Hi, here's the next one. Our buyers build automated picking systems, and they want a low mobile robot that drives under a warehouse rack, lifts it and carries it to the picker. They'll run it in their own installations. Plan on 800 a year at a built cost of about 12,000 dollars. We do machining, welding and final assembly ourselves. Outside we can use sheet metal shops, moulders of plastic and rubber, foundries of every kind, forges, extruders, gear cutters, platers and board assemblers.

A loaded rack weighs up to 1,000 kg, with its centre of mass up to 1 m above the floor and 100 mm off the middle, lengthways or sideways. Racks are 1.3 m square with 1,200 mm clear between the legs both ways. Their undersides are 305 mm up, and the feet must come at least 25 mm off the floor, within 5 s. The robot must turn on the spot under a lifted rack while the rack keeps its heading. It must also be able to turn the rack itself a quarter turn in 2.5 s. It has to read the code in the middle of the rack's underside and the floor mark right below it. Top speed is at least 1.3 m/s loaded, with a braking distance under 1 m. Floors are dry concrete with humps and dips of up to 10 mm over a metre.

Keep it under 190 kg for mezzanines, and installed motor power to 3 kW. Existing docks charge 50.4 V packs through two contacts at 36 mm centres, 110 mm above the floor, and docking should wake a flat robot. It works two shifts a day with no daily greasing, among people, so ISO 3691-4 applies. The customer's fitter should be able to change the battery or a drive wheel with hand tools.

# The design

**An open middle under 305 mm**

Two needs fix the layout. The robot turns under a rack that stands still, so the wheels' axle must lie under the centre of the lifting disc and everything must fit a 1,200 mm square while turning. And the middle must stay open, because one camera looks up at the rack's code and another looks down at the floor mark.

I draw the body as a circle of about 530 mm radius with flattened sides. The drive wheels are 200 mm across on a 700 mm track. With the pads down, the load face is at 275 mm. A 60 mm lift takes it to 335 mm, so the rack's feet rise 30 mm.

For the chassis I compare a welded steel floor with a casting. The plan area is about 0.77 m², so 6 mm of steel weighs 0.77 × 0.006 × 7,850 = 36 kg before ribs and pads. The same floor in aluminium is 12 kg. I choose sand-cast A356, with the ribs, cover lugs and machined pads in one piece. At 800 a year a wooden or resin pattern suits the cost aim better than a die this size.

**Keeping weight on the driven wheels**

Laden, the robot weighs 1,164 kg, or 11.4 kN. Stopping at 1.0 m/s² takes 1,164 × 1.0 = 1.16 kN of grip, and only the two drive wheels brake. At a grip of 0.35, sprung wheels would need 1.16/0.35 = 3.3 kN of spring force between them. The empty robot weighs 1.6 kN, so those springs would lift it off its casters.

So the load itself must press the wheels down. Each wheel shares a cast rocker with a front caster. Each rear caster sits under a ductile iron lever, whose tip presses on the rocker's tail through a bronze slide block. With the casters trailing, the floor acts 132 mm ahead of the rocker's pivot and 108 mm behind the lever's. The wheel load is then (132 × front + 316 × 108/199 × rear)/250, or 0.53 of the front caster's load plus 0.69 of the rear's. For a centred load that puts about 38% of the weight on the drive wheels.

The rocker swings 2° each way to its buffers. The wheel then moves 8.7 mm one way and the casters about 5 mm the other, so it follows steps of nearly 14 mm. The price is that braking torque reacts through the rocker and takes 0.4 N off the wheels for each newton of braking. In a full stop about 3.9 kN is left on them, so the tyres need a grip of 1.16/3.9 = 0.30. A stop at 1.3 m/s² would need 0.40, and about 0.45 at the lighter wheel with the load 100 mm sideways, which leaves little margin on dusty concrete. At 1.0 m/s² that wheel needs at most about 0.45/1.3 = 0.35.

Each wheel has a 750 W servo motor with a holding brake and a 20:1 planetary reducer. At 1.5 m/s the motor runs at 2,865 rpm of its 3,000. Braking asks up to 72 N m at the heavier wheel, and the reducer is rated at 120. The tyre is polyurethane moulded onto a cast hub.

**A lift round the hole**

A central jack would block both cameras. Four screws would fit round them at about 2.6 kN each, but they need four nuts, four thrust bearings and a belt threaded past the wheel motors. I use two cross shafts instead, with four 45 mm cranks and four links. Two coupling rods tie the shafts together, so one motor drives all four corners.

Payload and moving deck weigh about 10.3 kN. The cranks' lever is 45 mm at most, so they need 10.3 × 45 = 463 N m wherever the load stands. The same 750 W motor drives a 120:1 reducer and a 20:50 gear pair. The reducer's 230 N m gives 575 N m at the shaft. At the rated 25 mm/s the stroke takes 2.4 s.

The links stand 276 mm apart across the robot. A load 100 mm sideways puts 86% of itself on one side, so one rear crank passes about 390 N m. Its 8 × 7 × 40 key then sees 2 × 390,000/(30 × 3 × 40) = 217 MPa, against 650 MPa or more for quenched and tempered 42CrMo4. That key needs a hub 42 mm long beside a 19 mm arm, so the cranks are drop forged. Links and rods are flat and are laser cut from S355.

Four steel posts guide the deck. In a stop with the deck raised they take 1.05 kN from the moving mass and about 0.2 kN from the leaning links. If only two posts touch, each bends under 0.63 kN at 78 mm, which is about 65 MPa in its 19.7 mm diameter. The link pins run in oil-filled sintered bushes, which need no greasing.

**A rack that holds its heading**

The deck carries a slewing ring with a 414 mm ball circle, and the cast disc bolts to its geared half. The camera well stays with the deck, so there is no slip ring. A right-angle 25:1 reducer and a 22:160 gear pair give 182:1.

A 1.3 m square rack of 1,000 kg has an inertia of 1,000 × 1.3²/6 = 282 kg m². A quarter turn in 2.5 s needs 1.0 rad/s², or 283 N m, and a peak of 72°/s. The drive gives 390 N m and 99°/s. This is the fourth motor of one type, which helps the price and makes 3 kW in all.

**Seeing people, and waking a flat robot**

A certified laser scanner looks forward through a slot in the nose. A safety controller chooses its field by the speed read at both wheels, and also watches two stop buttons and a contact strip round each end. A second safety scanner at the rear would work against the cost aim. The one there only navigates, so reversing is held to 0.07 m/s, from which it stops in about 5 mm. Whether the 9 mm bumper still gives that much after switching has to be tested. That guards people from the bare robot only: a carried rack reaches 1,300/2 − 1,090/2 = 105 mm past the bumper, and its corners swing at over 1.1 m/s in the quarter turn. Certified scanners must watch all round the rack, out past its corners' swing, and stop wheels and turntable; their places, their view past the rack's legs, which turn around the robot, and their cost have to be worked out.

The pack holds 50.4 V × 39 Ah = 1.97 kWh. The 24 V converter has separate feeds from the pack and from the dock's contacts, so a dock with live contacts wakes a flat robot. A contactor keeps those contacts dead otherwise. The deck's four leads hang between two clamps as flat horseshoes that open as it rises. Other looms run in saddles under the cover frame and on the power panel.

**Putting it together and opening it again**

The large covers are thermoformed ABS, because injection tools for panels up to 1.05 m long would not pay at this volume. Lamp parts, guard and camera well are small enough to injection mould.

Rockers, levers, both lift shafts and the deck are built on the bench. The rockers and levers go in first, then the shafts with their bearing blocks, then the deck over its posts. Electronics, battery, covers and disc follow.

For the battery, the fitter takes four screws out of the rear cover, lifts the tail bar aside (two screws), undoes two more, unplugs the pack and draws it out. For a wheel, the robot goes on blocks and the side cover comes off. After eight M6 screws the wheel moves 7 mm outward and drops through the floor.

**Against the brief**

- Rack height and lift: met for height and time, 275 mm lowered and 2.4 s. The feet rise 30 mm less the sag of tyres, pads and deck, which has to be shown to stay under 5 mm.
- Turning between the legs: met, about 1,095 mm over the stop buttons' heads.
- Payload: the lift's torque is met by calculation, 463 of 575 N m before friction. Chassis, rockers, levers and shafts have to be calculated for strength and fatigue, then proved under load.
- Rack heading and quarter turn: met by calculation, 293 N m of 390 with the load 100 mm off the middle, before the ring's friction.
- Speed: met, 1.3 m/s under the limit below, though the motors allow 1.5.
- Braking distance: 1.3²/(2 × 1.0) = 0.85 m, laden or empty; to be tested, because the tyres must find a grip of 0.30 to 0.35 on dusty concrete too. The drives are held to 1.3 m/s, and the safety controller trips at 1.35 m/s. From there the stop takes 1.35²/(2 × 1.0) = 0.91 m and 1.35/1.0 = 1.35 s, so its cut-off is set at 1.4 s.
- Stability: a load 100 mm forward and 1 m up asks 2.0 kN m in a stop at 1.0 m/s². The rear casters lift at about 3.0 kN m. To be tested. A sideways load, and starting off with the load to the rear, are still to be worked out.
- Floors: met for humps and dips, nearly 14 mm. The chassis is stiff across its four pivots, so a twisted floor shifts load between corners; the grip this leaves must be calculated before release.
- Mass: met, 164 kg.
- Motor power: met, 4 × 750 W = 3 kW.
- Codes, dock contacts and waking: the contacts are met, 36 mm apart and 110 mm up. Both cameras have a clear view, but reading is to be tested. Waking needs docks that put voltage on dead contacts, which the buyer has yet to confirm.
- Greasing: the lift's bushes need none. The slide blocks and the open gears are greased at assembly, and how long that lasts is to be tested.
- Two shifts a day: 1.97 kWh over 16 hours allows 123 W, and the 24 V side alone takes about 100, so it must charge between jobs. For how long depends on the buyer's jobs and has to be worked out, then tested.
- ISO 3691-4: not met yet around a carried rack; the rest to be assessed and tested.
- Battery change: met with hand tools. Wheel change: hand tools too, but to be tested, because the side cover's dark strip has to slip out from behind the top cover's rim. If it can't, strip or rim must be shortened.
- Cost: not costed. The shared motor, sand castings and formed covers serve it; the added scanners work against it.

I accept two weak spots. Reversing is very slow. Changing the lift gear means pulling a pressed crank. A third stays open: with a rocker on its buffer and the lift at its upper stop, I estimate only 3.9 mm between wheel motor and coupling rod, which must be set against the summed tolerances and checked on the first build.

The model below doesn't have the added scanners. I won't release it for work among people until it has them.

design.py (build123d, millimetres) builds the pieces and their assembly, and ends with product, the parts list, where each made piece names the folder of its shop programs. Its other words: bodies: what moves as one, the first standing still; joins: how the copies of a body hold; joints: a tree, each at 0 in the pose drawn; stops: copies that meet at the end of a range; loops: pins that close a linkage; couples: gears, screws, belts and cables; rolls: how it runs on the floor; cables: drawn only; order: each copy with the way it comes from, and how far; show: about six seconds of the product at work; along: threaded on before the wire is fixed; carries: the load of its use; yearly: how many are made in a year; spec: the ratings, loads, sizes and flows of such a product; drives: what moves each axis; tools: tool points with their payload; tolerances: datums, sizes and fits that matter, by piece. Part 1 of 5:

FILE: design.py
"""Shelf-lifting warehouse robot, 1000 kg: two driven wheels on rockers, a crank lift and a turntable. X forward, Y left, Z up."""

import functools
import math
from collections import defaultdict, namedtuple

from build123d import *


def at(radius, degrees):
    return radius * math.cos(math.radians(degrees)), radius * math.sin(math.radians(degrees))


def lean(height, degrees):
    return height * math.tan(math.radians(degrees))


def circle_of(count, radius, first=0):
    return [at(radius, first + 360 * k / count) for k in range(count)]


def both_sides(*points):
    return [(x, way * y) for x, y in points for way in (1, -1)]


def corners(dx, dy, x=0, y=0):
    return [(x + u * dx, y + v * dy) for u in (1, -1) for v in (1, -1)]


# ================================================================ sizes

# Skin: heights from the floor, and the silver outline at the top of the skirt
CLEARANCE, SKIRT_TOP, APRON_TOP, CREASE, SIDE_TOP, BAND_TOP, COVER_TOP = 25, 57, 80, 148, 195, 242, 259
HALF_WIDTH, FRONT_R, REAR_R, SIDE_R = 407, 531, 528, 4800
CORNER_R, BAND_CORNER_R, SKIN_DRAFT = 14, 60, 1.2
NOSE_ROWS = [(CREASE, 0, CORNER_R), (166, 3, 42), (181, 5, 88), (SIDE_TOP, 7, 140), (275, 5, 140)]  # height, lean of the nose, front corner
WALL, LAP_GAP, BOND, SEAM = 3, 0.2, 0.1, 0.4
DARK = WALL + LAP_GAP  # the dark covers lie this far inside the silver ones
LINING = DARK + WALL
BAND_FOOT, COVER_HEAD, EAR_LAP = 187, 250, 7  # edges lapped by the side and top covers
FLUTE_Z, FLUTE_FLOOR, FLUTE_DEPTH, FLUTE_SLOPE = 220, 14, 2.5, 72  # the channel along each dark band, which runs out in its corners
FRONT_SEAM_X, REAR_SEAM_X, APRON_X = 325, -376, 460
EAR_TOP_X, EAR_FOOT_X, EAR_TOP_R, EAR_FOOT_R = 406, 444, 55, 16
SIDE_SCREW_X, SIDE_SCREW_Z, END_SCREW_ANGLE, END_SCREW_Z = 182, 70, 16, 90
TAB_ANGLE, TAB_Z, TAB_W, TAB_FOOT, TAB_BEND = 147, 226, 20, 216, 2  # the frame's tabs for the rear cover's upper screws
TOP_PROUD, TOP_DRAFT, TOP_BEVEL, TOP_BEVEL_ANGLE, TOP_EDGE_R = 1, 3, 7, 55, 7
DISH_R, STEP_R, STEP_Z, OPENING_R, OPENING_EDGE_R, TOP_SCREW_R = 390, 370, 253, 345, 9, 361  # under the disc

# Recesses in the side covers: degrees round the body, height, floor width and height, depth, corner
Recess = namedtuple("Recess", "angle z width height depth corner")
RECESS_SLOPE, RECESS_RIM_R = 36, 7
START_RECESS, KEY_RECESS = Recess(-43.3, 127, 62, 28, 4, 5), Recess(136.7, 110, 66, 58, 4, 5)
FRONT_STOP_RECESS, REAR_STOP_RECESS = Recess(42, 135, 44, 44, 6, 22), Recess(-138, 135, 44, 44, 6, 22)
START_BUTTONS, KEY_BUTTONS = [(-18, 0), (18, 0)], corners(18, 14)
BUTTON_D, STOP_D = 19, 22  # IEC 60947-5-1 panel holes

# Windows in the end covers, as (y, z, radius) seen along the robot
HEAD_LAMP = [(116, 209, 6), (346, 209, 9), (361, 236, 6), (132, 236, 9)]
TAIL_LAMP = [(8, 180, 10), (200, 180, 10), (200, 202, 10), (8, 202, 10)]
SCAN_SLOT, SCAN_SLOT_Z = (550, 36), 148
REAR_SLOT, REAR_SLOT_Z = (500, 16), 224
CHARGE_PORT, CHARGE_Z = (76, 70), 123
LENS_FLANGE, LENS_SUNK, LENS_BACK, LENS_PLAY, LENS_DRAFT, WINDOW_WALL = 5, 0.3, 1.5, 0.1, 0.6, 2
BOX_DEPTH, BOX_WALL, BOX_CORNER, BOX_LEAD_HOLE = 12, 1.5, 1, 4.5  # light boxes behind the lenses
NICHE_X, NICHE_WALL, NICHE_CORNER, NICHE_DRAFT, NICHE_NOTCH = 433, 2.5, 1.5, 1.5, 84
HOOD_TOP, HOOD_H = 177, 40  # over the scanner's head

# Skirt and bumper
SKIRT_PROUD, SKIRT_R = 1.5, 536
BUMPER_END_X, BUMPER_Z, PLUG_X, LEAD_X, LEAD_HOLE, LEAD_WALL = 152, 46, 131, 119, 9, 11.5
BUMPER_CAP = (16, 19, 11)  # length, height, stand-off
BUMPER_ROWS = [(-7, 5), (-5, 8), (-2, 9), (2, 9), (5, 8), (7, 5)]  # height from its middle, stand-off

# Disc
DISC_R, DISC_TOP, DISC_EDGE, PAD_T = 389, 272, 11, 3
PAD_IN, PAD_OUT, PAD_GAP, PADS, PAD_CORNER = 275, 380, 12, 12, 4
PLATE_R, PLATE_T, WELL_R, GROOVES, GROOVE_W, GROOVE_DEPTH, PLATE_SCREW_R = 212, 5, 94, 6, 10, 1, 199
DISC_BOLT_R, FIRST_BOLT = 224, 30
EDGE_BREAK = 0.5  # on the cut edges of disc and centre plate that a hand meets
DISC_ROOT, DISC_WALL, DISC_HUB_R, LEDGE_R, LEDGE_Z = 16, 9, 232, 188, 257  # the plate tapers from its hub to its rim

# Castings and chassis
DRAFT, STOCK, ROOT = 1.5, 2, 3
FLOOR_TOP, RIM_WALL, RIB_W, RIB_TOP, LOW_RIB_TOP, PAD_Z = 31, 8, 8, 58, 43, 60
CROSS_RIBS, INNER_RIB_Y, OUTER_RIB_Y, NOSE_RIB_Y = (-200, -62, 130, 250), 208, 286, 100
BEAM_W, BEAM_TOP, TIE_TOP = 16, 53, 74  # heavy ribs under the lift motor, the battery and the pivots, and a deep one between the front bearings
FEED_RIB_W, FEED_RIB_TOP, PIVOT_WEB_W = 18, 50, 38  # one riser feeds both pads of a pivot through their web; ribs feed the lugs and bosses that stand alone
CRADLE, CRADLE_Y = (210, 104), 238  # the thick floor that carries the bending under each wheel's gearmotor
SIGHT_R, WHEEL_WELLS = 48, [(130, 40, 314), (208, 66, 355)]  # length, width and y: for the rocker's hub, and for the wheel to drop through
LUG_TOP, END_LUG, SIDE_LUG, POST_FOOT, TRAY_POST_FOOT = 100, (44, 18), (18, 44), 93, 62
REST_W, REST_DROP = 60, 15  # the rim rises behind each ear of the side covers, to so far under the floor of its recess
TAIL_Z, TAIL_SHELF, TAIL_SHELF_T, TAIL_SCREWS = 58, (-486, 92), 6, both_sides((-503, 76))  # the bar under the rear cover unbolts for the battery; its shelf's front and half width

# Drive wheels and rockers; y is given for the left side
WHEEL_R, WHEEL_W, WHEEL_Y, TREAD = 100, 50, 350, 8
ROCKER_IN, ROCKER_OUT, ROCKER_HUB_R, ROCKER_WEB, ROCKER_TAIL = 301, 317, 62, 22, -114
PIVOT_X, PIVOT_Y, PIVOT_D, PIVOT_BOSS_R, PIVOT_BOSS_W, PIVOT_FLAT, PIVOT_SPAN, PIVOT_LENGTH = 250, 288, 25, 24, 50, 10, 42, 110
LEVER_X, FORK_X, LEVER_ARM, LEVER_FACE, LEVER_HALF, LEVER_TIP_R = -265, -66, (276, 295), 296, 25, 15
SLIDE, SLIDE_SLOT, SLIDE_PLAY = (22, 24, 19), (36, 5), 0.1  # the block on the lever's pin; length and corner of its slot in the rocker
ROCK, BUFFER_H, BUFFER_TIP = 2, 10, 4
BUFFERS = [(-104, (ROCKER_IN + ROCKER_OUT) / 2), (336, 258)]
ARM_W, ARM_HALF, CHEEK_T, CHEEK_END_HALF = 36, 32, 18, 14
FLANGE_Y, FLANGE_D, FLANGE_SCREW_R, FLANGE_SCREWS, FLANGE_TAPPED, FLANGE_PILOT = 331, 63, 25, 8, 9.5, 3  # the reducer's output flange: the diameters of ISO 9409-1 size 50, with eight screws
HUB_T, HUB_R, HUB_BORE, RIM_T, WEB_T, WEB_HOLE_R, WEB_HOLE_D = 12, 39, 32, 8, 10, 62, 20
RIM_GROOVE, RIM_GROOVE_Y = (6, 2), 13  # they lock the tyre on the rim

# Casters
CASTER_H, CASTER_WHEEL_R, CASTER_W, CASTER_TRAIL, CASTER_PLATE, CASTER_HOLES = 93, 37.5, 60, 18, 84, 32
FRONT_CASTER, FRONT_WELL_R, WELL_RIM_R = (400, 200), 72, 80
REAR_CASTER, REAR_WELL_R = (-355, 268), 70

# Servo motors (80 mm frame) and planetary reducers
MOTOR_W, MOTOR_PILOT, MOTOR_BOLT_R, MOTOR_SHAFT, MOTOR_FLANGE_T = 80, 70, 45, 19, 8
STATOR_L, BRAKE_L, MOTOR_L = 88, 120, 140
REDUCER_PILOT, REDUCER_BOLT_R = 80, 50
Reducer = namedtuple("Reducer", "ratio body length shaft collar tip")  # collar and tip stand out from the face
WHEEL_REDUCER, LIFT_REDUCER, TURN_REDUCER = Reducer(20, 90, 95, FLANGE_D, 20, FLANGE_Y - ROCKER_IN), Reducer(120, 115, 130, 25, 23, 74.5), Reducer(25, 90, 132, 22, 20.5, 44)
BEVEL_Z, BEVEL_Y = 88, 95  # where the turntable motor meets its right-angle head
KEYS = {19: (6, 6, 3.5, 2.8), 22: (6, 6, 3.5, 2.8), 25: (8, 7, 4, 3.3), 30: (8, 7, 4, 3.3), 35: (10, 8, 5, 3.3)}  # DIN 6885: width, height, depth in shaft and hub

# Lift
STROKE, UNDERRUN, OVERRUN = 60, 1, 2  # the buffers stand beyond the working stroke
SHAFT_XS, SHAFT_Z, SHAFT_OFFSET, DECK_PIN_Z = (190, -130), 112, 38, 187  # front and rear shaft; the deck's pins lie behind them by the offset
CRANK, ARM, ARM_LAG, LINK = 45, 66, 95, 108  # the cranks' lever is 32 mm at the least and 45 at the most, and the links lean under 5 degrees
SHAFT_D, SEAT_D, LIFT_BEARING = 35, 30, (25, 52, 15)  # 6205
CRANK_T, CRANK_ROOT_R, LINK_T, LINK_W, EYE_R, PLANE_GAP = 19, 34, 14, 18, 16, 5  # both thicknesses are machined
ROD_W = 10  # the coupling rods are slimmer than the links: the wheels' motors rise under them
CRANK_HUB_R, CRANK_HUB_L, CRANK_COLLAR_R, CRANK_KEY_L = 25, 42, 31, 40  # the hub stands out under the coupling rod, toward the bearing; a collar keeps its forged fillet whole
FORGE_DRAFT, FORGE_STOCK, FORGE_CORNER, FORGE_FILLET = 5, 1.5, 2, 4
CRANK_FIT, CRANK_FIT_L = 0.04, 37  # the greatest interference, as of ISO 286 H7/r6, and its length; beyond it the seat is a slip fit, on which the crank finds its key before it is pressed
LUG_Y = 107
LINK_Y = LUG_Y + CRANK_T + PLANE_GAP
CRANK_Y = LINK_Y + LINK_T + PLANE_GAP
ROD_Y = CRANK_Y + CRANK_T + PLANE_GAP
PIN_D, PIN_HEAD_D, PIN_HEAD_T, PIN_KEY, LINK_BORE = 16, 22, 3, 8, 20
PIN_THREAD, PIN_SEAT, PIN_RELIEF, PIN_PLAY = 12, 7, (10.4, 2), 0.2  # each pin slips into a seat and is screwed home on its shoulder, which sets the end play
PIN_SPAN = PLANE_GAP + LINK_T + PIN_PLAY
SLEEVE_D, SLEEVE_FLANGE_D, SLEEVE_FLANGE_T = 22, 28, 2  # steel seats for the pins in the deck's lugs
BLOCK_Y, BLOCK_T, BLOCK_FOOT_Z, BLOCK_R, BLOCK_HALF, BLOCK_FOOT_T, BLOCK_BOLT_X, BLOCK_DOWEL_X, BLOCK_SEAT = 196, 24, 76, 35, 55, 20, 45, 17, 17
END_PLAY = 0.2  # at each outer ring, which slides in its block
SHAFT_END = BLOCK_Y + BLOCK_SEAT - END_PLAY
MODULE, BACKLASH, LIFT_PINION, LIFT_GEAR = 3, 0.2, 20, 50
GEAR_Y, GEAR_W, GEAR_HUB_L, GEAR_HUB_R, GEAR_HOLE_R, GEAR_HOLE_D, GEAR_KEY_L = 68, 30, 35, 30, 49, 25, 63
LIFT_MOTOR_X = SHAFT_XS[1] - MODULE * (LIFT_PINION + LIFT_GEAR) / 2
MOUNT_Y, MOUNT_T, MOUNT_HALF, MOUNT_NECK, MOUNT_EAR_T, MOUNT_BOLT_X, MOUNT_DOWEL_X = 43, 20, 66, 48, 30, 57, 22
PINION_BOSS_R, PINION_BOSS_L = 15.5, 4  # the shoulder for a 6205's inner ring; the keyway runs out through it
PINION_BLOCK_Y = MOUNT_Y + LIFT_REDUCER.tip + 0.5 + END_PLAY - BLOCK_SEAT  # a fifth block carries the lift pinion's outer end
GUIDES, GUIDE_D, GUIDE_BASE_D, GUIDE_SPIGOT_D, GUIDE_SPIGOT, GUIDE_BOSS_R, GUIDE_FILLET = corners(85, 250), 20, 32, 25, 45, 22, 1.5
GUIDE_PLAY, STOP_SEAT_D, STOP_SEAT_Z = 0.3, 35, 176  # the play takes up the spacing of four posts and the chassis' sag
STOP_RING = (23, 32, 4)
END_WASHER = (8.4, 32, 3)
GUIDE_BUSH, PIVOT_BUSH = (GUIDE_D, 25, 25, 30, 3), (PIVOT_D, 32, 25, 39, 3)  # bore, outside, length, flange, flange thickness
FLAG_HEAD_T, SWITCH_GAP = 10, 1.8  # the lift's switches read the tall head of one rod pin, well clear of the rod
SWITCH_PLATE_T, SWITCH_SCREWS, SWITCH_CLIP = 4, [(-29, -27), (29, -27)], (-68, 20)

# Deck and turntable
DECK_UNDER, DECK_TOP, DECK_RIB_Z, DECK_R, DECK_HOLE_R, DECK_BOSS_Z, DECK_BOSS_R, DECK_EAR_R = 207, 214, 190, 214, 78, 153, 23, 62
GEAR_RELIEF, GEAR_RELIEF_Z, HOIST_R = (70, 40), 196, 144
DECK_RING_RIB, DECK_BEAM_W = (168, 188), 14  # the beams run from guide to guide, and bear the load when the deck lies on its buffers
RING_Z, RING_H, RING_STEP, RING_BORE_R, RING_BALL_R, RING_BOLT_R = 219, 22, 4, 178, 207, 191
RING_TOP = RING_Z + RING_STEP + RING_H
RING_GEAR, TURN_PINION, TURN_ANGLE, TURN_FACE_Z = 160, 22, -20, 200
TURN_AT = at(MODULE * (RING_GEAR + TURN_PINION) / 2, TURN_ANGLE)
ZERO_R, FLAG_Z = 261, 256  # the zero switch reads a screw's head under the disc
GUARD_R, GUARD_WALL, GUARD_TOP, GUARD_GAP, GUARD_SCREW_R, GUARD_TAB = 38.5, 2.5, 251, 3, 50, 14
GUARD_SHUT_OFF = 4  # lean of the guard's opening, where the halves of its mould meet
LINER_WALL, LINER_TOP, LINER_FLOOR, LINER_FLOOR_R, LINER_SKIRT_R, LINER_FOOT_R, LINER_SCREW_R = 2.5, 264, 192, 46, 108, 126, 118
LINER_STEP_R, LINER_STEP_Z, LINER_KNEE_Z = 85, 249, 234  # the ring inside the well

# Electrics
CAMERA_R, CAMERA_H, CAMERA_LENS_R, CAMERA_SCREW_R, CAMERA_Z = 43, 34, 32, 38.5, 122
BRACKET_T, BRACKET_W, BRACKET_HALF, BRACKET_SCREW_X, BRACKET_FOOT_X, BRACKET_BEND = 2, 40, 48, 64, 74, 2
# The battery slides in from the rear, over the skirt, on two rails and onto a pin; two screws hold its lugs
BATTERY, BATTERY_X, BATTERY_Z, RAIL_Y, RAIL_W, BATTERY_LUG = (166, 368, 102), -386, 58, 118, 12, (18, 20, 6)
BATTERY_PIN, BATTERY_PIN_Z, BATTERY_STOP = (8, 24), 66, (17, 24, 75)  # diameter and length; the boss that holds it: length, width, top
TRAY_Z, TRAY_T, PANEL_REAR, PANEL_HALF = 162, 6, -466, 204
REAR_POSTS, FRONT_POSTS = both_sides((-412, 194), (-312, 194)), both_sides((336, 136), (420, 118))
FRONT_TRAY, FRONT_TRAY_X = (106, 470), 378
FRAME_Z, FRAME_T, FRAME_HOLE_R = 248, 2, 354
FRAME_POSTS, SHORT_POSTS = corners(SIDE_SCREW_X, 384), both_sides((418, 224), (-430, 194))  # on the chassis, and on front tray and power panel
FRONT_SCANNER, FRONT_SCANNER_X, FRONT_SCANNER_Z, REAR_SCANNER_X = (80, 70, 95), 478, 76, -471  # body, head and height over the foot plate of a compact certified scanner
HOLDER_X, HOLDER_Z, HOLDER_FACE, HOLDER_BACK, HOLDER_W, HOLDER_H, HOLDER_EAR, HOLDER_EAR_T, HOLDER_SCREW_Y = -496, 90, -22, 12, 72, 66, 56, 8, 47
CONTACT_D, CONTACT_L, CONTACT_SUNK, CONTACT_STEM, CONTACT_Y, CONTACT_Z, CONTACT_WASHER = 26, 18, 13, 12, 18, 20, (6.4, 18, 1.6)
STRAP_AT, STRAP_T = (0, -72), 2
BOARD, BOARD_T, BOARD_HOLES, STANDOFF_H = (100, 130), 1.6, corners(45, 60) + corners(45, 0)[::2], 14
# Keyed sockets on the two boards: x, y
SAFETY_SOCKETS = {
    "trunk": (43, 30), "controller": (43, -16.5), "right enable": (43, -42), "left enable": (24, 58), "battery": (-2, 58), "left lamp": (-18, 58),
    "key 1": (-43, 48), "key 2": (-43, 36), "key 3": (-43, 24), "key 4": (-43, 12), "right lamp": (-43, -14), "supply": (28, -57), "main coil": (8, -58), "charge coil": (-14, -58)}
CONTROL_SOCKETS = {
    "trunk": (-43, 30), "bus": (-43, -14), "low switch": (-43, -29), "high switch": (-43, -44), "zero switch": (-28, 58), "computer": (-10, 58), "computer supply": (10, 57), "left lamp": (30, 58),
    "key 1": (-10, -58), "key 2": (6, -58), "right lamp": (30, -58)}
# Bolted units: where each stands, half the pitch of its screws, their thread, and how it is turned
Unit = namedtuple("Unit", "x y z dx dy thread heading", defaults=(0,))
TRAY_TOP = TRAY_Z + TRAY_T
ISOLATOR_R, ISOLATOR_ANGLE, KNOB_R, KNOB_H, KNOB_HOLE = 496, 207, 17, 26, 37  # its knob lies flush in a hole of the rear cover
UNITS = {
    "left drive": Unit(-180, 334, PAD_Z, 54, 0, 5),
    "right drive": Unit(-180, -334, PAD_Z, 54, 0, 5),
    "computer": Unit(FRONT_TRAY_X, 0, PAD_Z, 0, NOSE_RIB_Y, 5),
    "converter": Unit(-248, 163, PAD_Z + 2, 36, 0, 5),
    "safety controller": Unit(166, 346, PAD_Z + 2, 44, 0, 5),
    "front scanner": Unit(FRONT_SCANNER_X, 0, FRONT_SCANNER_Z, 0, 50, 5),
    "rear scanner": Unit(REAR_SCANNER_X, 0, TRAY_TOP, 0, 38, 5, 180),
    "isolator": Unit(*at(ISOLATOR_R, ISOLATOR_ANGLE), POST_FOOT, 0, 27, 5, ISOLATOR_ANGLE),
    "fuse": Unit(-399, -152, TRAY_TOP, 25, 0, 4),
    "charge contactor": Unit(-406, 2, TRAY_TOP, 27, 0, 4),
    "main contactor": Unit(-338, 2, TRAY_TOP, 27, 0, 4),
    "minus bar": Unit(-336, -138, TRAY_TOP, 24, 0, 4),
    "radio": Unit(FRONT_TRAY_X, 178, TRAY_TOP, 43, 0, 4),
    "speaker": Unit(FRONT_TRAY_X, -178, TRAY_TOP, 33, 0, 4),
}
UNIT_FOOT, SPEAKER_R = 4, 22
SAFETY_BOARD_AT, CONTROL_BOARD_AT = (-378, 118), (FRONT_TRAY_X, 0)
ANTENNAS = both_sides((FRONT_TRAY_X, 222))
SADDLE, SADDLES = (22, 46), [(230, 299, 0), (-235, 299, 0), (-337, 240, 90), (338, 240, 90), (348, -240, 90), (-344, -240, 90)]  # window; place and heading under the frame
LANE_X, LANE_SADDLES = -292, (-178, -70, 45, 115)  # the cables that cross the robot run in saddles on the power panel, well behind the lift's gears
WIDE_CLIP, CLIP, CLIP_BASE, OVER_WHEEL_Y = (38, 12), (16, 10), 3, 372  # short clips hold what passes a wheel close under the frame, 22 mm over the tyre at its highest
LEFT_CLIPS, RIGHT_CLIPS, DECK_CLIPS = (-90, 0, 90), (-270, -180, -90, 0, 90, 180, 270), (140, 198)
RIGHT_LANE_Y = -364
# The deck's four leads hang between two clamps as nested, flat horseshoes, which open as the deck rises
CLAMP, CLAMP_SCREW_X, CLAMP_WAYS = (70, 16, 16), 29, [(-17, 5), (-8, 3.5), (2, 5), (13, 8)]  # each way's place and diameter
DECK_CLAMP_X, FIXED_CLAMP_X, CLAMP_Y, CLAMP_Z, CLAMP_POST, HORSESHOE_Y = 178, 66, 45, 152, 80, 5

TIGHT, SNUG = 0.03, 0.01  # interference of bushes and dowels in aluminium, and of steel in steel
CHAMFER = 0.5  # lead-in of every bore and spigot
PITCH = {3: 0.5, 4: 0.7, 5: 0.8, 6: 1, 8: 1.25, 10: 1.5, 12: 1}  # M12 is the fine thread of switches and link pins
CLEAR = {3: 3.4, 4: 4.5, 5: 5.5, 6: 6.6, 8: 9, 10: 11, 12: 12.5}
UP, DOWN = (0, 0, 1), (0, 0, -1)
ON_FLOOR, HANGING = (Align.CENTER, Align.CENTER, Align.MIN), (Align.CENTER, Align.CENTER, Align.MAX)


def crank_angle(lift):
    """Direction of the cranks, in degrees from +X toward +Z, with the deck raised by so much."""
    dx, dz = -SHAFT_OFFSET, DECK_PIN_Z + lift - SHAFT_Z
    span = math.hypot(dx, dz)
    return math.degrees(math.atan2(dz, dx) + math.acos((span**2 + CRANK**2 - LINK**2) / (2 * span * CRANK)))


CRANK_LOW, CRANK_HIGH = crank_angle(0), crank_angle(STROKE)
SWITCH_SPOTS = [at(ARM, angle - ARM_LAG) for angle in (CRANK_LOW, CRANK_HIGH)]


# ================================================================ features that many pieces share

Drilling = namedtuple("Drilling", "at along d depth kind through mouth seat", defaults=("drill", False, 0, None))


def drilled(where, along, d, depth, through=True, mouth=0, seat=None):
    """A plain hole; mouth is a 90 degree countersink's diameter, seat a counterbore's diameter and depth."""
    return Drilling(tuple(where), tuple(along), d, depth, "drill", through, mouth, seat)


def tapped(where, along, thread, depth, through=False):
    return Drilling(tuple(where), tuple(along), thread, depth, "tap", through)


def reamed(where, along, d, depth, through=False):
    return Drilling(tuple(where), tuple(along), d, depth, "ream", through, d + 2 * CHAMFER)


def pilot(hole):
    """Diameter and full depth of the drill that makes a hole, or goes before its tap or reamer."""
    if hole.kind == "tap":
        return round(hole.d - PITCH[hole.d] + 0.01, 1), hole.depth + 3 * PITCH[hole.d]
    if hole.kind == "ream":
        return round(hole.d - 0.2, 1) if hole.d <= 13 else round(hole.d) - 0.5, hole.depth + 0.5
    return hole.d, hole.depth


def revolved(profile):
    """A solid about Z through (radius, z) corners."""
    return Solid.revolve(Face(Wire.make_polygon([(r, 0, z) for r, z in profile])), 360, Axis.Z)


def drill(holes):
    """Cuts the holes out of the part that is being built."""
    cutters = []
    for hole in holes:
        r, (drill_d, drill_depth) = hole.d / 2, pilot(hole)
        if hole.seat:
            side = [(hole.seat[0] / 2, -1), (hole.seat[0] / 2, hole.seat[1]), (r, hole.seat[1])]
        elif hole.mouth:
            side = [(hole.mouth / 2, -1), (hole.mouth / 2, 0), (r, hole.mouth / 2 - r)]
        else:
            side = [(r, -1)]
        if hole.through:
            side += [(r, hole.depth + 1), (0, hole.depth + 1)]
        else:
            cut = hole.depth if hole.kind == "tap" else drill_depth
            step = [(r, cut), (drill_d / 2, cut)] if hole.kind != "drill" else []
            side += dict.fromkeys([*step, (drill_d / 2, drill_depth), (0, drill_depth + 0.3 * drill_d)])
        cutters.append(Plane(hole.at, z_dir=hole.along) * revolved([(0, -1), *side]))
    add(cutters, mode=Mode.SUBTRACT)


def chamfered(profile):
    """Corners (radius, z, size) of a turned outline become two points, size away along each neighbour."""
    points = []
    for k, (r, z, *size) in enumerate(profile):
        if not size:
            points.append((r, z))
            continue
        for other in (profile[k - 1], profile[(k + 1) % len(profile)]):
            way = Vector(other[0] - r, other[1] - z).normalized() * size[0]
            points.append((r + way.X, z + way.Y))
    return points


def turn(profile, mode=Mode.ADD):
    """Revolves a turned outline about Z in the part that is being built."""
    with BuildSketch(Plane.XZ, mode=Mode.PRIVATE) as section:
        Polygon(*chamfered(profile), align=None)
    revolve(section.sketch, Axis.Z, mode=mode)


def rounded(points):
    """A face through (x, y, radius) corners."""
    with BuildSketch(mode=Mode.PRIVATE) as outline:
        Polygon(*[p[:2] for p in points], align=None)
        for x, y, r in points:
            if r:
                fillet(outline.vertices().sort_by_distance((x, y, 0))[0], r)
    face = outline.sketch.face()
    return face if face.normal_at().Z > 0 else -face


def slab(width, height, corner=0):
    """A rectangle about the origin; with the largest corner it is a slot or a circle."""
    with BuildSketch(mode=Mode.PRIVATE) as outline:
        if width == height == 2 * corner:
            Circle(corner)
        elif min(width, height) == 2 * corner:
            SlotOverall(max(width, height), 2 * corner, rotation=90 * (height > width))
        elif corner:
            RectangleRounded(width, height, corner)
        else:
            Rectangle(width, height)
    return outline.sketch.face()


def belted(circles):
    """The outline of a belt round (x, y, radius) circles, given anticlockwise."""
    normals = []
    for (x0, y0, r0), (x1, y1, r1) in zip(circles, circles[1:] + circles[:1]):
        normals.append(math.degrees(math.atan2(y1 - y0, x1 - x0) - math.acos((r0 - r1) / math.hypot(x1 - x0, y1 - y0))))
    arcs = []
    for (x, y, r), before, after in zip(circles, normals[-1:] + normals, normals):
        arcs.append([Vector(x, y) + Vector(at(r, before + (after - before) % 360 * share)) for share in (0, 0.5, 1)])
    lines = [Edge.make_line(a[2], b[0]) for a, b in zip(arcs, arcs[1:] + arcs[:1])]
    return Face(Wire([edge for arc, line in zip(arcs, lines) for edge in (Edge.make_three_point_arc(*arc), line)]))


def prism(face, plane, length, start=0.0):
    return Solid.extrude(plane.offset(start) * face, plane.z_dir * length)


def tapered(width, height, corner, rise, slope):
    """A rounded block on z = 0 whose sides lean in by slope degrees; the sizes are those of its top."""
    more = lean(rise, slope)
    if width == height == 2 * corner:
        return Solid.make_cone(corner + more, corner, rise)
    return Solid.extrude_taper(slab(width + 2 * more, height + 2 * more, corner + more), (0, 0, rise), slope)


def cast_pad(x, y, width, height, corner, foot, top, stock=0, angle=0):
    """A drafted pad, rib or boss with a flared root, from a wall at foot up or down to top, with stock beyond."""
    rise, less = abs(top - foot), lean(stock, DRAFT)
    body = Pos(0, 0, -1) * tapered(width - 2 * less, height - 2 * less, corner - less, rise + stock + 1, DRAFT)
    more = lean(rise - ROOT, DRAFT) - 0.2
    flare = tapered(width + 2 * more, height + 2 * more, corner + more, ROOT, 45)
    return Pos(x, y, foot) * Rot(0, 0, angle) * Rot(180 * (top < foot), 0, 0) * body.fuse(flare)


def cast_boss(x, y, radius, foot, top, stock=0):
    return cast_pad(x, y, 2 * radius, 2 * radius, radius, foot, top, stock)


def cast_rib(a, b, foot, top, width=RIB_W):
    angle = math.degrees(math.atan2(b[1] - a[1], b[0] - a[0]))
    return cast_pad((a[0] + b[0]) / 2, (a[1] + b[1]) / 2, math.dist(a, b), width, 2, foot, top, angle=angle)


def cast_ring(inner, outer, foot, top, stock=0):
    """The same as a ring about Z."""
    way, spread = math.copysign(1, top - foot), lambda z: lean((top - z) * math.copysign(1, top - foot), DRAFT)
    side = [(foot - way, spread(foot) + ROOT), (foot, spread(foot) + ROOT), (foot + way * ROOT, spread(foot + way * ROOT)), (top + way * stock, spread(top + way * stock))]
    return revolved([(outer + more, z) for z, more in side] + [(inner - more, z) for z, more in side[::-1]])


def gear_outline(teeth):
    """Involute teeth of 20 degrees, the first on +X."""
    pitch = MODULE * teeth / 2
    base, tip, root = pitch * math.cos(math.radians(20)), pitch + MODULE, pitch - 1.25 * MODULE
    involute = lambda r: math.sqrt(max(r / base, 1) ** 2 - 1) - math.acos(min(base / r, 1))
    half = lambda r: math.degrees((math.pi * MODULE / 2 - BACKLASH) / (2 * pitch) + involute(pitch) - involute(r))
    start, edges = max(base, root), []
    radii = [start + (tip - start) * share for share in (0, 0.15, 0.4, 0.7, 1)]
    for k in range(teeth):
        middle, step = 360 * k / teeth, 360 / teeth
        rising, falling = ([at(r, middle + way * half(r)) for r in radii[::-way]] for way in (-1, 1))
        feet = at(root, middle - half(start)), at(root, middle + half(start))
        edges += [Edge.make_line(feet[0], rising[0])] if base > root else []
        edges += [Edge.make_spline(rising), Edge.make_three_point_arc(rising[-1], at(tip, middle), falling[0]), Edge.make_spline(falling)]
        edges += [Edge.make_line(falling[-1], feet[1])] if base > root else []
        edges.append(Edge.make_three_point_arc(feet[1], at(root, middle + step / 2), at(root, middle + step - half(start))))
    return Face(Wire(edges))


def hub_keyway(bore, z0, z1):
    """A DIN 6885 keyway toward +X through a hub."""
    width, _, _, depth = KEYS[bore]
    add(prism(Pos((bore / 2 + depth) / 2, 0) * slab(bore / 2 + depth, width), Plane.XY, z1 - z0 + 2, z0 - 1), mode=Mode.SUBTRACT)


def shaft_key(shaft, z0, z1):
    """The key that a bought shaft comes with, toward +X."""
    width, height, sunk, _ = KEYS[shaft]
    add(prism(Pos(0, (z0 + z1) / 2) * slab(width - 0.02, z1 - z0, width / 2 - 0.01), Plane.YZ, height, shaft / 2 - sunk))


def block(size, where=(0, 0, 0), corner=0, mode=Mode.ADD):
    """A box that stands on a point, with rounded upright corners."""
    add(Pos(*where) * prism(slab(size[0], size[1], corner), Plane.XY, size[2]), mode=mode)


def peg(radius, length, where, along=UP, mode=Mode.ADD):
    add(Solid.make_cylinder(radius, length, Plane(where, z_dir=along)), mode=mode)


# ================================================================ the skin


def plan(z, half, front, rear, front_corner, rear_corner, inset=0.0):
    """The body's outline at a height: two round ends, two bowed sides and four rounded corners."""
    side_centre, quarters = Vector(0, half - SIDE_R), {}
    for way, end, corner in ((1, front, front_corner), (-1, rear, rear_corner)):
        y = ((end - corner) ** 2 - (SIDE_R - corner) ** 2 + side_centre.Y**2) / (2 * side_centre.Y)
        centre, r = Vector(way * math.sqrt((end - corner) ** 2 - y * y), y), corner - inset
        a, b = centre.normalized(), (centre - side_centre).normalized()
        quarters[way] = [Vector(way * (end - inset), 0), centre + a * r, centre + (a + b).normalized() * r, centre + b * r]
    left = [*quarters[1], Vector(0, half - inset), *quarters[-1][::-1]]
    ring = [(p.X, p.Y, z) for p in left[1:]] + [(p.X, -p.Y, z) for p in left[-2::-1]]
    return Wire([Edge.make_three_point_arc(ring[k], ring[k + 1], ring[(k + 2) % 16]) for k in range(0, 16, 2)])


def skin_row(z):
    """Half width, front and rear radius and front corner of the silver skin."""
    rows = [(0, 0, CORNER_R), *NOSE_ROWS]
    a, b = next((a, b) for a, b in zip(rows, rows[1:]) if z <= b[0])
    nose, corner = (u + (v - u) * (z - a[0]) / (b[0] - a[0]) for u, v in zip(a[1:], b[1:]))
    draft = lean(z - SKIRT_TOP, SKIN_DRAFT)
    return HALF_WIDTH - draft, FRONT_R - draft - nose, REAR_R - draft, corner


@functools.cache
def skin(inset, rear_corner=CORNER_R):
    """All that lies further inside the silver skin than inset."""
    return Solid.make_loft([plan(z, *skin_row(z), rear_corner, inset) for z in (CLEARANCE, *(row[0] for row in NOSE_ROWS))], ruled=True)


def dark_skin(inset):
    return skin(inset, BAND_CORNER_R)


def layer(outer, inner):
    """Keeps, of the part that is being built, what lies between two depths under the skin."""
    add(dark_skin(outer), mode=Mode.INTERSECT)
    add(dark_skin(inner), mode=Mode.SUBTRACT)


def skirt(rows):
    """A solid through (height, stand-off) rows round the chassis' skirt."""
    return Solid.make_loft([plan(z, HALF_WIDTH + SKIRT_PROUD, SKIRT_R, SKIRT_R, CORNER_R, CORNER_R, lean(z - SKIRT_TOP, SKIN_DRAFT) - out) for z, out in rows], ruled=True)


def on_end(degrees, z, inset=0.0):
    """A plane that touches an end of the skin: x runs round the body, y up, z outward."""
    radius = lambda h: skin_row(h)[1 if abs(degrees) < 90 else 2] - inset
    out = Vector(*at(1, degrees), radius(z - 0.5) - radius(z + 0.5))
    return Plane((*at(radius(z), degrees), z), x_dir=at(1, degrees + 90), z_dir=out)


def on_side(x, way, z, inset=0.0):
    """The same on a bowed side."""
    sin, cos = x / SIDE_R, math.sqrt(1 - (x / SIDE_R) ** 2)
    y = skin_row(z)[0] - SIDE_R + (SIDE_R - inset) * cos
    return Plane(((SIDE_R - inset) * sin, way * y, z), x_dir=(-way * cos, sin, 0), z_dir=(sin, way * cos, lean(1, SKIN_DRAFT)))


def from_end(face, way):
    """A (y, z) outline pushed through the nose (1) or the tail (-1)."""
    return prism(face, Plane.YZ, way * 300, way * 280)


def recess_floor(recess):
    return on_end(recess.angle, recess.z).offset(-recess.depth)


def recess_punch(recess, under):
    """What a recess takes out of the skin, at a depth under the cover's face."""
    rise = recess.depth + under + 3
    small = [size + 2 * lean(under, RECESS_SLOPE / 2) for size in (recess.width, recess.height)]
    corner = small[0] / 2 if recess.width == 2 * recess.corner else recess.corner + lean(under, RECESS_SLOPE / 2)
    return recess_floor(recess) * Pos(0, 0, rise - under) * Rot(180, 0, 0) * tapered(*small, corner, rise, 90 - RECESS_SLOPE)


# ================================================================ covers

RECESSES = {1: {FRONT_STOP_RECESS: ([(0, 0)], STOP_D), KEY_RECESS: (KEY_BUTTONS, BUTTON_D)}, -1: {START_RECESS: (START_BUTTONS, BUTTON_D), REAR_STOP_RECESS: ([(0, 0)], STOP_D)}}
SIDE_SCREWS = {way: [on_side(x, way, SIDE_SCREW_Z) for x in (SIDE_SCREW_X, -SIDE_SCREW_X)] for way in (1, -1)}
END_SCREWS = {way: [on_end(side * (90 - way * (90 - END_SCREW_ANGLE)), END_SCREW_Z, DARK) for side in (1, -1)] for way in (1, -1)}
TOP_SCREWS = circle_of(6, TOP_SCREW_R)
TAB_SCREWS = [on_end(side * TAB_ANGLE, TAB_Z, DARK) for side in (1, -1)]


def side_outline():
    nose = [(APRON_X, SKIRT_TOP + SEAM, 0), (APRON_X, APRON_TOP, 0), (EAR_FOOT_X, APRON_TOP, EAR_FOOT_R), (EAR_TOP_X, SIDE_TOP, EAR_TOP_R)]
    return rounded(nose + [(-x, z, r) for x, z, r in nose[::-1]])


def side_form(way, inset):
    """A side of the skin with its recesses."""
    with BuildPart(mode=Mode.PRIVATE) as form:
        add(skin(inset))
        for recess in RECESSES[way]:
            add(recess_punch(recess, inset), mode=Mode.SUBTRACT)
            fillet(form.edges(Select.NEW), RECESS_RIM_R - inset)
    return form.part


def side_holes(way):
    holes = [drilled(seat.origin, -seat.z_dir, CLEAR[5], WALL) for seat in SIDE_SCREWS[way]]
    for recess, (spots, d) in RECESSES[way].items():
        floor = recess_floor(recess)
        holes += [drilled(floor.from_local_coords(spot), -floor.z_dir, d + 0.5, WALL) for spot in spots]
    return holes


def side_cover(way):
    with BuildPart() as cover:
        add(prism(side_outline(), Plane.XZ, -way * 250, -way * 200))
        add(side_form(way, 0), mode=Mode.INTERSECT)
        add(side_form(way, WALL), mode=Mode.SUBTRACT)
        drill(side_holes(way))
    return cover.part


def make_left_cover():
    return side_cover(1)


def make_right_cover():
    return side_cover(-1)


def front_outline():
    """The front cover seen along the robot; its edges run behind the side covers' ears and the top cover."""
    behind = lambda x, z: round(math.sqrt((skin_row(z)[1] - DARK) ** 2 - x**2)) + EAR_LAP
    left = [(behind(EAR_FOOT_X, APRON_TOP), APRON_TOP + SEAM, 0), (behind(EAR_TOP_X, SIDE_TOP), BAND_FOOT, EAR_TOP_R - EAR_LAP), (HALF_WIDTH, BAND_FOOT, 0), (HALF_WIDTH, COVER_HEAD, 0)]
    return rounded(left + [(-y, z, r) for y, z, r in left[::-1]])


def rear_outline():
    """The rear cover butts against ears and top cover, so that it comes off alone, straight back."""
    beside = lambda p: (math.sqrt((skin_row(p.Y)[2] - WALL) ** 2 - p.X**2) - SEAM, p.Y + SEAM)
    ear = side_outline().edges().filter_by(lambda edge: edge.center().X > EAR_TOP_X - EAR_TOP_R and edge.center().Y > APRON_TOP + SEAM).sort_by(Axis.Y)
    rows = [sorted(edge.positions([0, 0.25, 0.5, 0.75, 1]), key=lambda p: p.Y) for edge in ear]
    points = [beside(p) for row in rows for p in row[:-1]] + [beside(rows[-1][-1])]
    curve, top = [Edge.make_three_point_arc(*points[k:k + 3]) for k in range(0, len(points) - 1, 2)], BAND_TOP - SEAM
    curve += Wire.make_polygon([points[-1], (HALF_WIDTH, SIDE_TOP + SEAM), (HALF_WIDTH, top)], close=False).edges()
    across = [Edge.make_line((y, z), (-y, z)) for y, z in (points[0], (HALF_WIDTH, top))]
    face = Face(Wire([*curve, *across, *[edge.mirror(Plane.YZ) for edge in curve]]))
    return face if face.normal_at().Z > 0 else -face


def end_outline(way):
    return front_outline() if way > 0 else rear_outline()


def lamp_outline(lamp, side, grow=0.0):
    face = rounded([(side * y, z, r) for y, z, r in lamp])
    return Face(face.outer_wire().offset_2d(grow)) if grow else face


def knob_hole():  # for the isolator
    z = UNITS["isolator"].z + KNOB_H
    return Pos(at(skin_row(z)[2] - DARK - WALL / 2, ISOLATOR_ANGLE)[1], z) * slab(KNOB_HOLE, KNOB_HOLE, KNOB_HOLE / 2)


def end_windows(way):
    if way > 0:
        return [lamp_outline(HEAD_LAMP, 1), lamp_outline(HEAD_LAMP, -1), Pos(0, SCAN_SLOT_Z) * slab(*SCAN_SLOT, 8)]
    return [lamp_outline(TAIL_LAMP, 1), lamp_outline(TAIL_LAMP, -1), Pos(0, REAR_SLOT_Z) * slab(*REAR_SLOT, 8), Pos(0, CHARGE_Z) * slab(*CHARGE_PORT, 8), knob_hole()]


def end_holes(way):
    return [drilled(seat.origin, -seat.z_dir, CLEAR[5], WALL) for seat in END_SCREWS[way] + TAB_SCREWS * (way < 0)]


def end_cover(way, seam_x):
    with BuildPart() as cover:
        add(prism(end_outline(way), Plane.YZ, way * 250, seam_x))
        layer(DARK, LINING)
        add([from_end(window, way) for window in end_windows(way)], mode=Mode.SUBTRACT)
        drill(end_holes(way))
    return cover.part


def make_front_cover():
    return end_cover(1, FRONT_SEAM_X)


def make_rear_cover():
    return end_cover(-1, REAR_SEAM_X)


def band_form(way, inset):
    """The dark skin at a depth, with the band's channel pressed into one side."""
    floor, reach = SIDE_R - inset - FLUTE_DEPTH, 2 * FLUTE_DEPTH
    section = [(floor + out, 0, FLUTE_Z + side * (FLUTE_FLOOR / 2 + lean(out, FLUTE_SLOPE))) for side, out in ((-1, 0), (-1, reach), (1, reach), (1, 0))]
    channel = Solid.revolve(Face(Wire.make_polygon(section)), 10, Axis.Z)
    return dark_skin(inset) - Pos(0, way * (skin_row(FLUTE_Z)[0] - SIDE_R)) * Rot(0, 0, way * 90 - 5) * channel

def band(way):
    with BuildPart() as strip:
        block((FRONT_SEAM_X - REAR_SEAM_X - 2 * SEAM, 200, COVER_HEAD - BAND_FOOT), ((FRONT_SEAM_X + REAR_SEAM_X) / 2, way * HALF_WIDTH, BAND_FOOT))
        add(band_form(way, DARK), mode=Mode.INTERSECT)
        add(band_form(way, LINING), mode=Mode.SUBTRACT)
    return strip.part


def make_left_band():
    return band(1)


def make_right_band():
    return band(-1)


def make_rear_window():  # of the black grade that lets infrared through
    with BuildPart() as window:
        block((100, REAR_SLOT[0] + 16, REAR_SLOT[1] + 14), (-REAR_R + 40, 0, REAR_SLOT_Z - REAR_SLOT[1] / 2 - 7))
        layer(LINING + BOND, LINING + BOND + WINDOW_WALL)
    return window.part


def lens(lamp, side, way):
    """An opal plug that fills its window, on a flange behind the cover."""
    with BuildPart() as whole:
        add(from_end(lamp_outline(lamp, side, LENS_FLANGE), way))
        layer(LINING + BOND, LINING + BOND + LENS_BACK)
        foot = math.floor(min(way * corner.X for corner in whole.vertices()))
        with BuildPart():
            extrude(Plane.YZ.offset(way * foot) * lamp_outline(lamp, side, -LENS_PLAY), FRONT_R - foot, (way, 0, 0), taper=LENS_DRAFT)
            layer(DARK + LENS_SUNK, LINING + LENS_BACK / 2)
    return whole.part


def make_left_lens():
    return lens(HEAD_LAMP, 1, 1)


def make_right_lens():
    return lens(HEAD_LAMP, -1, 1)


def make_left_tail_lens():
    return lens(TAIL_LAMP, 1, -1)


def make_right_tail_lens():
    return lens(TAIL_LAMP, -1, -1)


BOX_MOUTH = LINING + 2 * BOND + LENS_BACK
BOX_FLOOR = BOX_MOUTH + BOX_DEPTH


def led_span(lamp):
    """From where to where across the robot a lamp's LED strip runs, and its height."""
    ys, zs = sorted(y for y, _, _ in lamp), [z for _, z, _ in lamp]
    return ys[1] + 4, ys[2] - 4, sum(zs) / 4


def box_floor(lamp, way, inset):
    """The cone that lies so far inside a round end of the skin, behind a lamp."""
    low, high = min(z for _, z, _ in lamp) - 2 * LENS_FLANGE, max(z for _, z, _ in lamp) + 2 * LENS_FLANGE
    return Rot(0, 0, 90) * revolved([(0, low), *[(skin_row(z)[1 if way > 0 else 2] - inset, z) for z in (low, high)], (0, high)])


def box_plug(lamp, side, way, grow):
    """A light box's hollow, grown by so much, drawn in with draft from the end of the robot to its rounded floor."""
    with BuildPart(mode=Mode.PRIVATE) as plug:
        extrude(Plane.YZ.offset(way * FRONT_R) * lamp_outline(lamp, side, LENS_FLANGE - BOX_WALL + grow), 220, (-way, 0, 0), taper=LENS_DRAFT)
        add(box_floor(lamp, way, BOX_FLOOR + grow), mode=Mode.SUBTRACT)
        fillet(plug.edges(Select.NEW), BOX_CORNER + grow)
    return plug.part


def box_lead_hole(lamp, side, way):
    _, y, z = led_span(lamp)
    return from_end(Pos(side * (y - 8), z) * slab(BOX_LEAD_HOLE, BOX_LEAD_HOLE, BOX_LEAD_HOLE / 2), way)


def light_box(lamp, side, way):
    """A white trough on the lens' flange; the LED strip lies on its floor and faces the lens."""
    with BuildPart() as trough:
        add(box_plug(lamp, side, way, BOX_WALL))
        add(dark_skin(BOX_MOUTH), mode=Mode.INTERSECT)
        add([box_plug(lamp, side, way, 0), box_lead_hole(lamp, side, way)], mode=Mode.SUBTRACT)
    return trough.part


def make_left_light_box():
    return light_box(HEAD_LAMP, 1, 1)


def make_right_light_box():
    return light_box(HEAD_LAMP, -1, 1)


def make_left_tail_light_box():
    return light_box(TAIL_LAMP, 1, -1)


def make_right_tail_light_box():
    return light_box(TAIL_LAMP, -1, -1)


def niche_wedge(grow):
    """The scanner's niche, from its back wall out through the nose, grown by so much."""
    mouth = SCAN_SLOT[1] / 2 + grow
    half = lambda x: mouth - lean(FRONT_R - LINING - x, NICHE_DRAFT)
    back, front = NICHE_X + NICHE_WALL - grow, FRONT_R + 60
    section = rounded([(x, SCAN_SLOT_Z + side * half(x), 0) for x, side in ((back, -1), (front, -1), (front, 1), (back, 1))])
    return prism(section, Plane.XZ, 800, -400)


def niche_notch():
    """The way in for the scanner's head, in the niche's floor."""
    back, front, half = NICHE_X + 7, FRONT_R + 60, NICHE_NOTCH / 2
    flare = half + lean(front - back, 3)
    return prism(rounded([(back, -half, 20), (front, -flare, 0), (front, flare, 0), (back, half, 20)]), Plane.XY, 20, SCAN_SLOT_Z - SCAN_SLOT[1] / 2 - 10)


def niche_hood(grow):
    """Room for the upper part of the scanner's head, behind the front cover."""
    back = Plane.YZ.offset(NICHE_X + NICHE_WALL - grow) * Pos(0, HOOD_TOP - HOOD_H / 2) * slab(NICHE_NOTCH + 2 * grow, HOOD_H + 2 * grow, 4 + grow)
    return Solid.extrude_taper(back, (FRONT_R - NICHE_X, 0, 0), -NICHE_DRAFT)


def niche_form(grow):
    """Niche and hood as one, rounded where they meet and all round the back wall."""
    with BuildPart(mode=Mode.PRIVATE) as form:
        add(niche_wedge(grow))
        add(niche_hood(grow))
        fillet(form.edges(Select.NEW).filter_by(lambda edge: edge.bounding_box().size.X > 1), NICHE_CORNER + NICHE_WALL - grow)
        fillet(form.faces().sort_by(Axis.X)[0].edges().sort_by(Axis.Y)[1:-1], NICHE_CORNER + grow)
    return form.part


def make_scanner_niche():
    with BuildPart() as niche:
        add(niche_form(NICHE_WALL))
        add(dark_skin(LINING + BOND), mode=Mode.INTERSECT)
        add([niche_form(0), niche_notch()], mode=Mode.SUBTRACT)
    return niche.part


def top_form(under, foot=BAND_TOP):
    """The top cover's solid form at a depth under its face: a drafted rim, a bevel, and a dish that ends in a lip."""
    top, knee = COVER_TOP - under, COVER_TOP - TOP_BEVEL - under * math.sin(math.radians((TOP_DRAFT + TOP_BEVEL_ANGLE) / 2)) / math.cos(math.radians((TOP_BEVEL_ANGLE - TOP_DRAFT) / 2))
    outline = lambda z: Face(plan(z, *skin_row(BAND_TOP), BAND_CORNER_R, under - TOP_PROUD + lean(z - BAND_TOP, TOP_DRAFT)))
    with BuildPart() as form:
        extrude(outline(foot), knee - foot, UP, taper=TOP_DRAFT)
        extrude(outline(knee), top - knee, UP, taper=TOP_BEVEL_ANGLE)
        fillet([edge for edge in form.edges() if edge.bounding_box().min.Z > knee - 0.1 and edge.bounding_box().size.Z < 0.1], TOP_EDGE_R - under)
        lip = lambda z: OPENING_R + under - lean(STEP_Z - z, 5)
        with BuildSketch(Plane.XZ, mode=Mode.PRIVATE) as dish:
            add(rounded([(0, foot - 1, 0), (lip(foot - 1), foot - 1, 0), (lip(STEP_Z - under), STEP_Z - under, OPENING_EDGE_R - under), (STEP_R, STEP_Z - under, 10 + under), (2 * DISH_R - STEP_R, 2 * top - STEP_Z + under, 0), (0, 2 * top - STEP_Z + under, 0)]))
        revolve(dish.sketch, Axis.Z, mode=Mode.SUBTRACT)
    return form.part


TOP_HOLES = [drilled((x, y, STEP_Z), DOWN, CLEAR[5], WALL) for x, y in TOP_SCREWS]


def make_top_cover():
    with BuildPart() as cover:
        add(top_form(0))
        add(top_form(WALL, BAND_TOP - 2), mode=Mode.SUBTRACT)
        drill(TOP_HOLES)
    return cover.part


CLINCH_HOLE, TAB_INSET = 6.4, LINING + BOND  # for M5 clinch nuts
TAB_ROOT = skin_row(FRAME_Z + FRAME_T)[2] - TAB_INSET - lean(FRAME_T + TAB_BEND, 45 - SKIN_DRAFT / 2)  # the radius at which each tab's bend begins


def frame_plate():
    """The frame's flat part; its rim is cut straight where the tabs bend down."""
    with BuildSketch(mode=Mode.PRIVATE) as plate:
        add(Face(plan(0, *skin_row(FRAME_Z + FRAME_T), BAND_CORNER_R, LINING + 0.3)))
        Circle(FRAME_HOLE_R, mode=Mode.SUBTRACT)
        for middle in (-15, 15, 167, 193):
            SlotArc(Edge.make_three_point_arc(*[at(440, middle + turned) for turned in (-5, 0, 5)]), 96, mode=Mode.SUBTRACT)
        with Locations(*corners(300, 318)):
            Circle(42, mode=Mode.SUBTRACT)
        with Locations(*FRAME_POSTS, *SHORT_POSTS):
            Circle(CLEAR[6] / 2, mode=Mode.SUBTRACT)
        with Locations(*TOP_SCREWS):
            Circle(CLINCH_HOLE / 2, mode=Mode.SUBTRACT)
        with Locations(*[Rot(0, 0, side * TAB_ANGLE) * Pos(TAB_ROOT + 8, 0) for side in (1, -1)]):
            Rectangle(20, 180, mode=Mode.SUBTRACT)
    return plate.sketch.face()


def make_cover_frame():  # backs the dark covers' upper edges, carries the top cover and holds the rear cover's head
    top, outer, inner = FRAME_Z + FRAME_T, lambda z: skin_row(z)[2] - TAB_INSET, lambda z: skin_row(z)[2] - TAB_INSET - FRAME_T
    tab = rounded([(TAB_ROOT - 3, top, 0), (outer(top), top, TAB_BEND + FRAME_T), (outer(TAB_FOOT), TAB_FOOT, 0), (inner(TAB_FOOT), TAB_FOOT, 0), (inner(FRAME_Z), FRAME_Z, TAB_BEND), (TAB_ROOT - 3, FRAME_Z, 0)])
    with BuildPart() as frame:
        extrude(Pos(0, 0, FRAME_Z) * frame_plate(), FRAME_T, UP)
        add([Rot(0, 0, side * TAB_ANGLE) * prism(tab, Plane.XZ, TAB_W, -TAB_W / 2) for side in (1, -1)])
        drill([drilled(seat.offset(DARK - TAB_INSET).origin, -seat.z_dir, CLINCH_HOLE, FRAME_T) for seat in TAB_SCREWS])
    return frame.part


def make_bumper():
    with BuildPart() as strip:
        add(skirt([(BUMPER_Z + z, out) for z, out in BUMPER_ROWS]))
        with BuildPart(mode=Mode.PRIVATE) as cap:
            block((BUMPER_CAP[0] + 1, BUMPER_CAP[1], BUMPER_CAP[2] + 2), (0, 0, -2), 3)
            fillet(cap.edges().group_by(Axis.Z)[-1], 2.5)
        add([on_side(BUMPER_END_X + BUMPER_CAP[0] / 2 - 1, way, BUMPER_Z, -SKIRT_PROUD) * cap.part for way in (1, -1)])
        add(skirt([(CLEARANCE, BOND / 2), (SKIRT_TOP, BOND / 2)]), mode=Mode.SUBTRACT)
        split(bisect_by=Plane.YZ.offset(BUMPER_END_X))
    return strip.part


def make_bumper_plug():
    with BuildPart() as plug:
        block((2 * (BUMPER_END_X - PLUG_X) - 1, 13, 7), corner=5)
        fillet(plug.edges().group_by(Axis.Z)[-1], 2)
        for x in (-7, 7):
            block((2, 20, 2), (x, 0, 6), mode=Mode.SUBTRACT)
        block((40, 5, 4), (3, 0, 0.5), 2, Mode.SUBTRACT)  # the lead's way, over the adhesive sole and down through it
        block((13, 5, 1), (LEAD_X - PLUG_X + 1.5, 0, 0), 2, Mode.SUBTRACT)
    return plug.part


# ================================================================ chassis, rockers and wheels

BLOCKS = [(x, way * (BLOCK_Y + BLOCK_T / 2)) for x in SHAFT_XS for way in (1, -1)]
PIVOTS = both_sides((PIVOT_X, PIVOT_Y), (LEVER_X, PIVOT_Y))
PIVOT_PADS = [(x, y + way * PIVOT_SPAN) for x, y in PIVOTS for way in (1, -1)]
PIVOT_PAD, PIVOT_PAD_Z, PIVOT_GAP = (40, 30), WHEEL_R - PIVOT_FLAT, PIVOT_BOSS_W + 2 * PIVOT_BUSH[4] + 0.4
PIVOT_STEP_Z, PIVOT_JAW_Z = RIB_TOP + 4, WHEEL_R + 4
PINION_BLOCK = (LIFT_MOTOR_X, PINION_BLOCK_Y + BLOCK_T / 2)
MOUNT_MIDDLE = MOUNT_Y + MOUNT_T / 2
BRACKET_SCREWS = [(BRACKET_SCREW_X, 0), (-BRACKET_SCREW_X, 0)]
HOLDER_SCREWS = both_sides((HOLDER_X, HOLDER_SCREW_Y))
LEAD_SEATS = [on_side(way * LEAD_X, 1, BUMPER_Z, -SKIRT_PROUD) for way in (1, -1)]  # where the bumpers' leads pass the skirt
DOWEL_D, DOWEL_L, DOWEL_SUNK = 6, 16, 10
DOWEL_SLOT = (10, DOWEL_D + 0.04, 7)  # one dowel stands in a round hole, the other in a slot that points at it
BLOCK_DOWELS = [(x + way * BLOCK_DOWEL_X, y) for x, y in BLOCKS for way in (1, -1)]
MOUNT_DOWELS = [(LIFT_MOTOR_X + way * MOUNT_DOWEL_X, MOUNT_MIDDLE) for way in (1, -1)]
BATTERY_FRONT, BATTERY_REAR = BATTERY_X + BATTERY[0] / 2, BATTERY_X - BATTERY[0] / 2
BATTERY_SCREWS, BATTERY_STOP_X = both_sides((BATTERY_REAR - 10, RAIL_Y)), BATTERY_FRONT + 1
RAIL_ENDS = -math.sqrt((REAR_R - RIM_WALL / 2) ** 2 - RAIL_Y**2) + 2, BATTERY_FRONT
CLAMP_SCREWS = {x: [(x + way * CLAMP_SCREW_X, CLAMP_Y) for way in (1, -1)] for x in (DECK_CLAMP_X, FIXED_CLAMP_X)}
CLAMP_FOOT, CLAMP_TOP = CLAMP_Z - CLAMP[2] / 2, CLAMP_Z + CLAMP[2] / 2
BLOCK_BOLTS = [(x + way * BLOCK_BOLT_X, y) for x, y in [*BLOCKS, PINION_BLOCK] for way in (1, -1)]
MOUNT_BOLTS = [(LIFT_MOTOR_X + way * MOUNT_BOLT_X, MOUNT_MIDDLE) for way in (1, -1)]


def unit_place(name):
    unit = UNITS[name]
    return Pos(unit.x, unit.y, unit.z) * Rot(0, 0, unit.heading)


def unit_screws(name):
    unit = UNITS[name]
    return [tuple((unit_place(name) * Pos(way * unit.dx, way * unit.dy)).position)[:2] for way in (1, -1)]


def on_floor_units():
    return [name for name, unit in UNITS.items() if unit.z < TRAY_Z]


# Round bosses as places, radius and height
BOSSES = [(GUIDES, GUIDE_BOSS_R, POST_FOOT), (both_sides(*BUFFERS), 10, PAD_Z), (BRACKET_SCREWS, 9, PAD_Z), (REAR_POSTS + FRONT_POSTS, 8, TRAY_POST_FOOT)]
BOSSES += [(CLAMP_SCREWS[FIXED_CLAMP_X], 8, CLAMP_FOOT - CLAMP_POST), (TAIL_SCREWS, 10, TAIL_Z), (BATTERY_SCREWS, 9, BATTERY_Z)] + [(unit_screws(name), 7.5, UNITS[name].z) for name in on_floor_units()]
# Webs brace the posts, and fill slivers of sand: from, run, width
WEBS = [((CROSS_RIBS[1] - 16, INNER_RIB_Y), (0, OUTER_RIB_Y - INNER_RIB_Y), 28), (GUIDES[0], (45, 0), 30), (GUIDES[0], (0, 36), 30), (BLOCKS[0], (-62, 0), 22), *[((x, INNER_RIB_Y), (0, 30), 30) for x in (PIVOT_X, LEVER_X)]]
BEAMS = [(CROSS_RIBS[0], INNER_RIB_Y, RIB_TOP + 1, BEAM_W), (CROSS_RIBS[2], INNER_RIB_Y, TIE_TOP, RIB_W + 3)]  # x, half length, top, width
BEAMS += [(PIVOT_X, PIVOT_Y + PIVOT_SPAN, RIB_TOP + 0.5, BEAM_W), (REAR_POSTS[2][0] - 8, REAR_POSTS[2][1], BEAM_TOP, RIB_W + 3)]
FEED_RIBS = [((PIVOT_X, PIVOT_Y + PIVOT_SPAN), FRAME_POSTS[0]), ((LEVER_X, PIVOT_Y + PIVOT_SPAN), FRAME_POSTS[2]), ((PIVOT_X, PIVOT_Y - PIVOT_SPAN), BUFFERS[1])]
LOW_FEED_RIBS = [BRACKET_SCREWS, ((0, 0), CLAMP_SCREWS[FIXED_CLAMP_X][1])]  # these run from the sprue, and are milled out with the camera's window
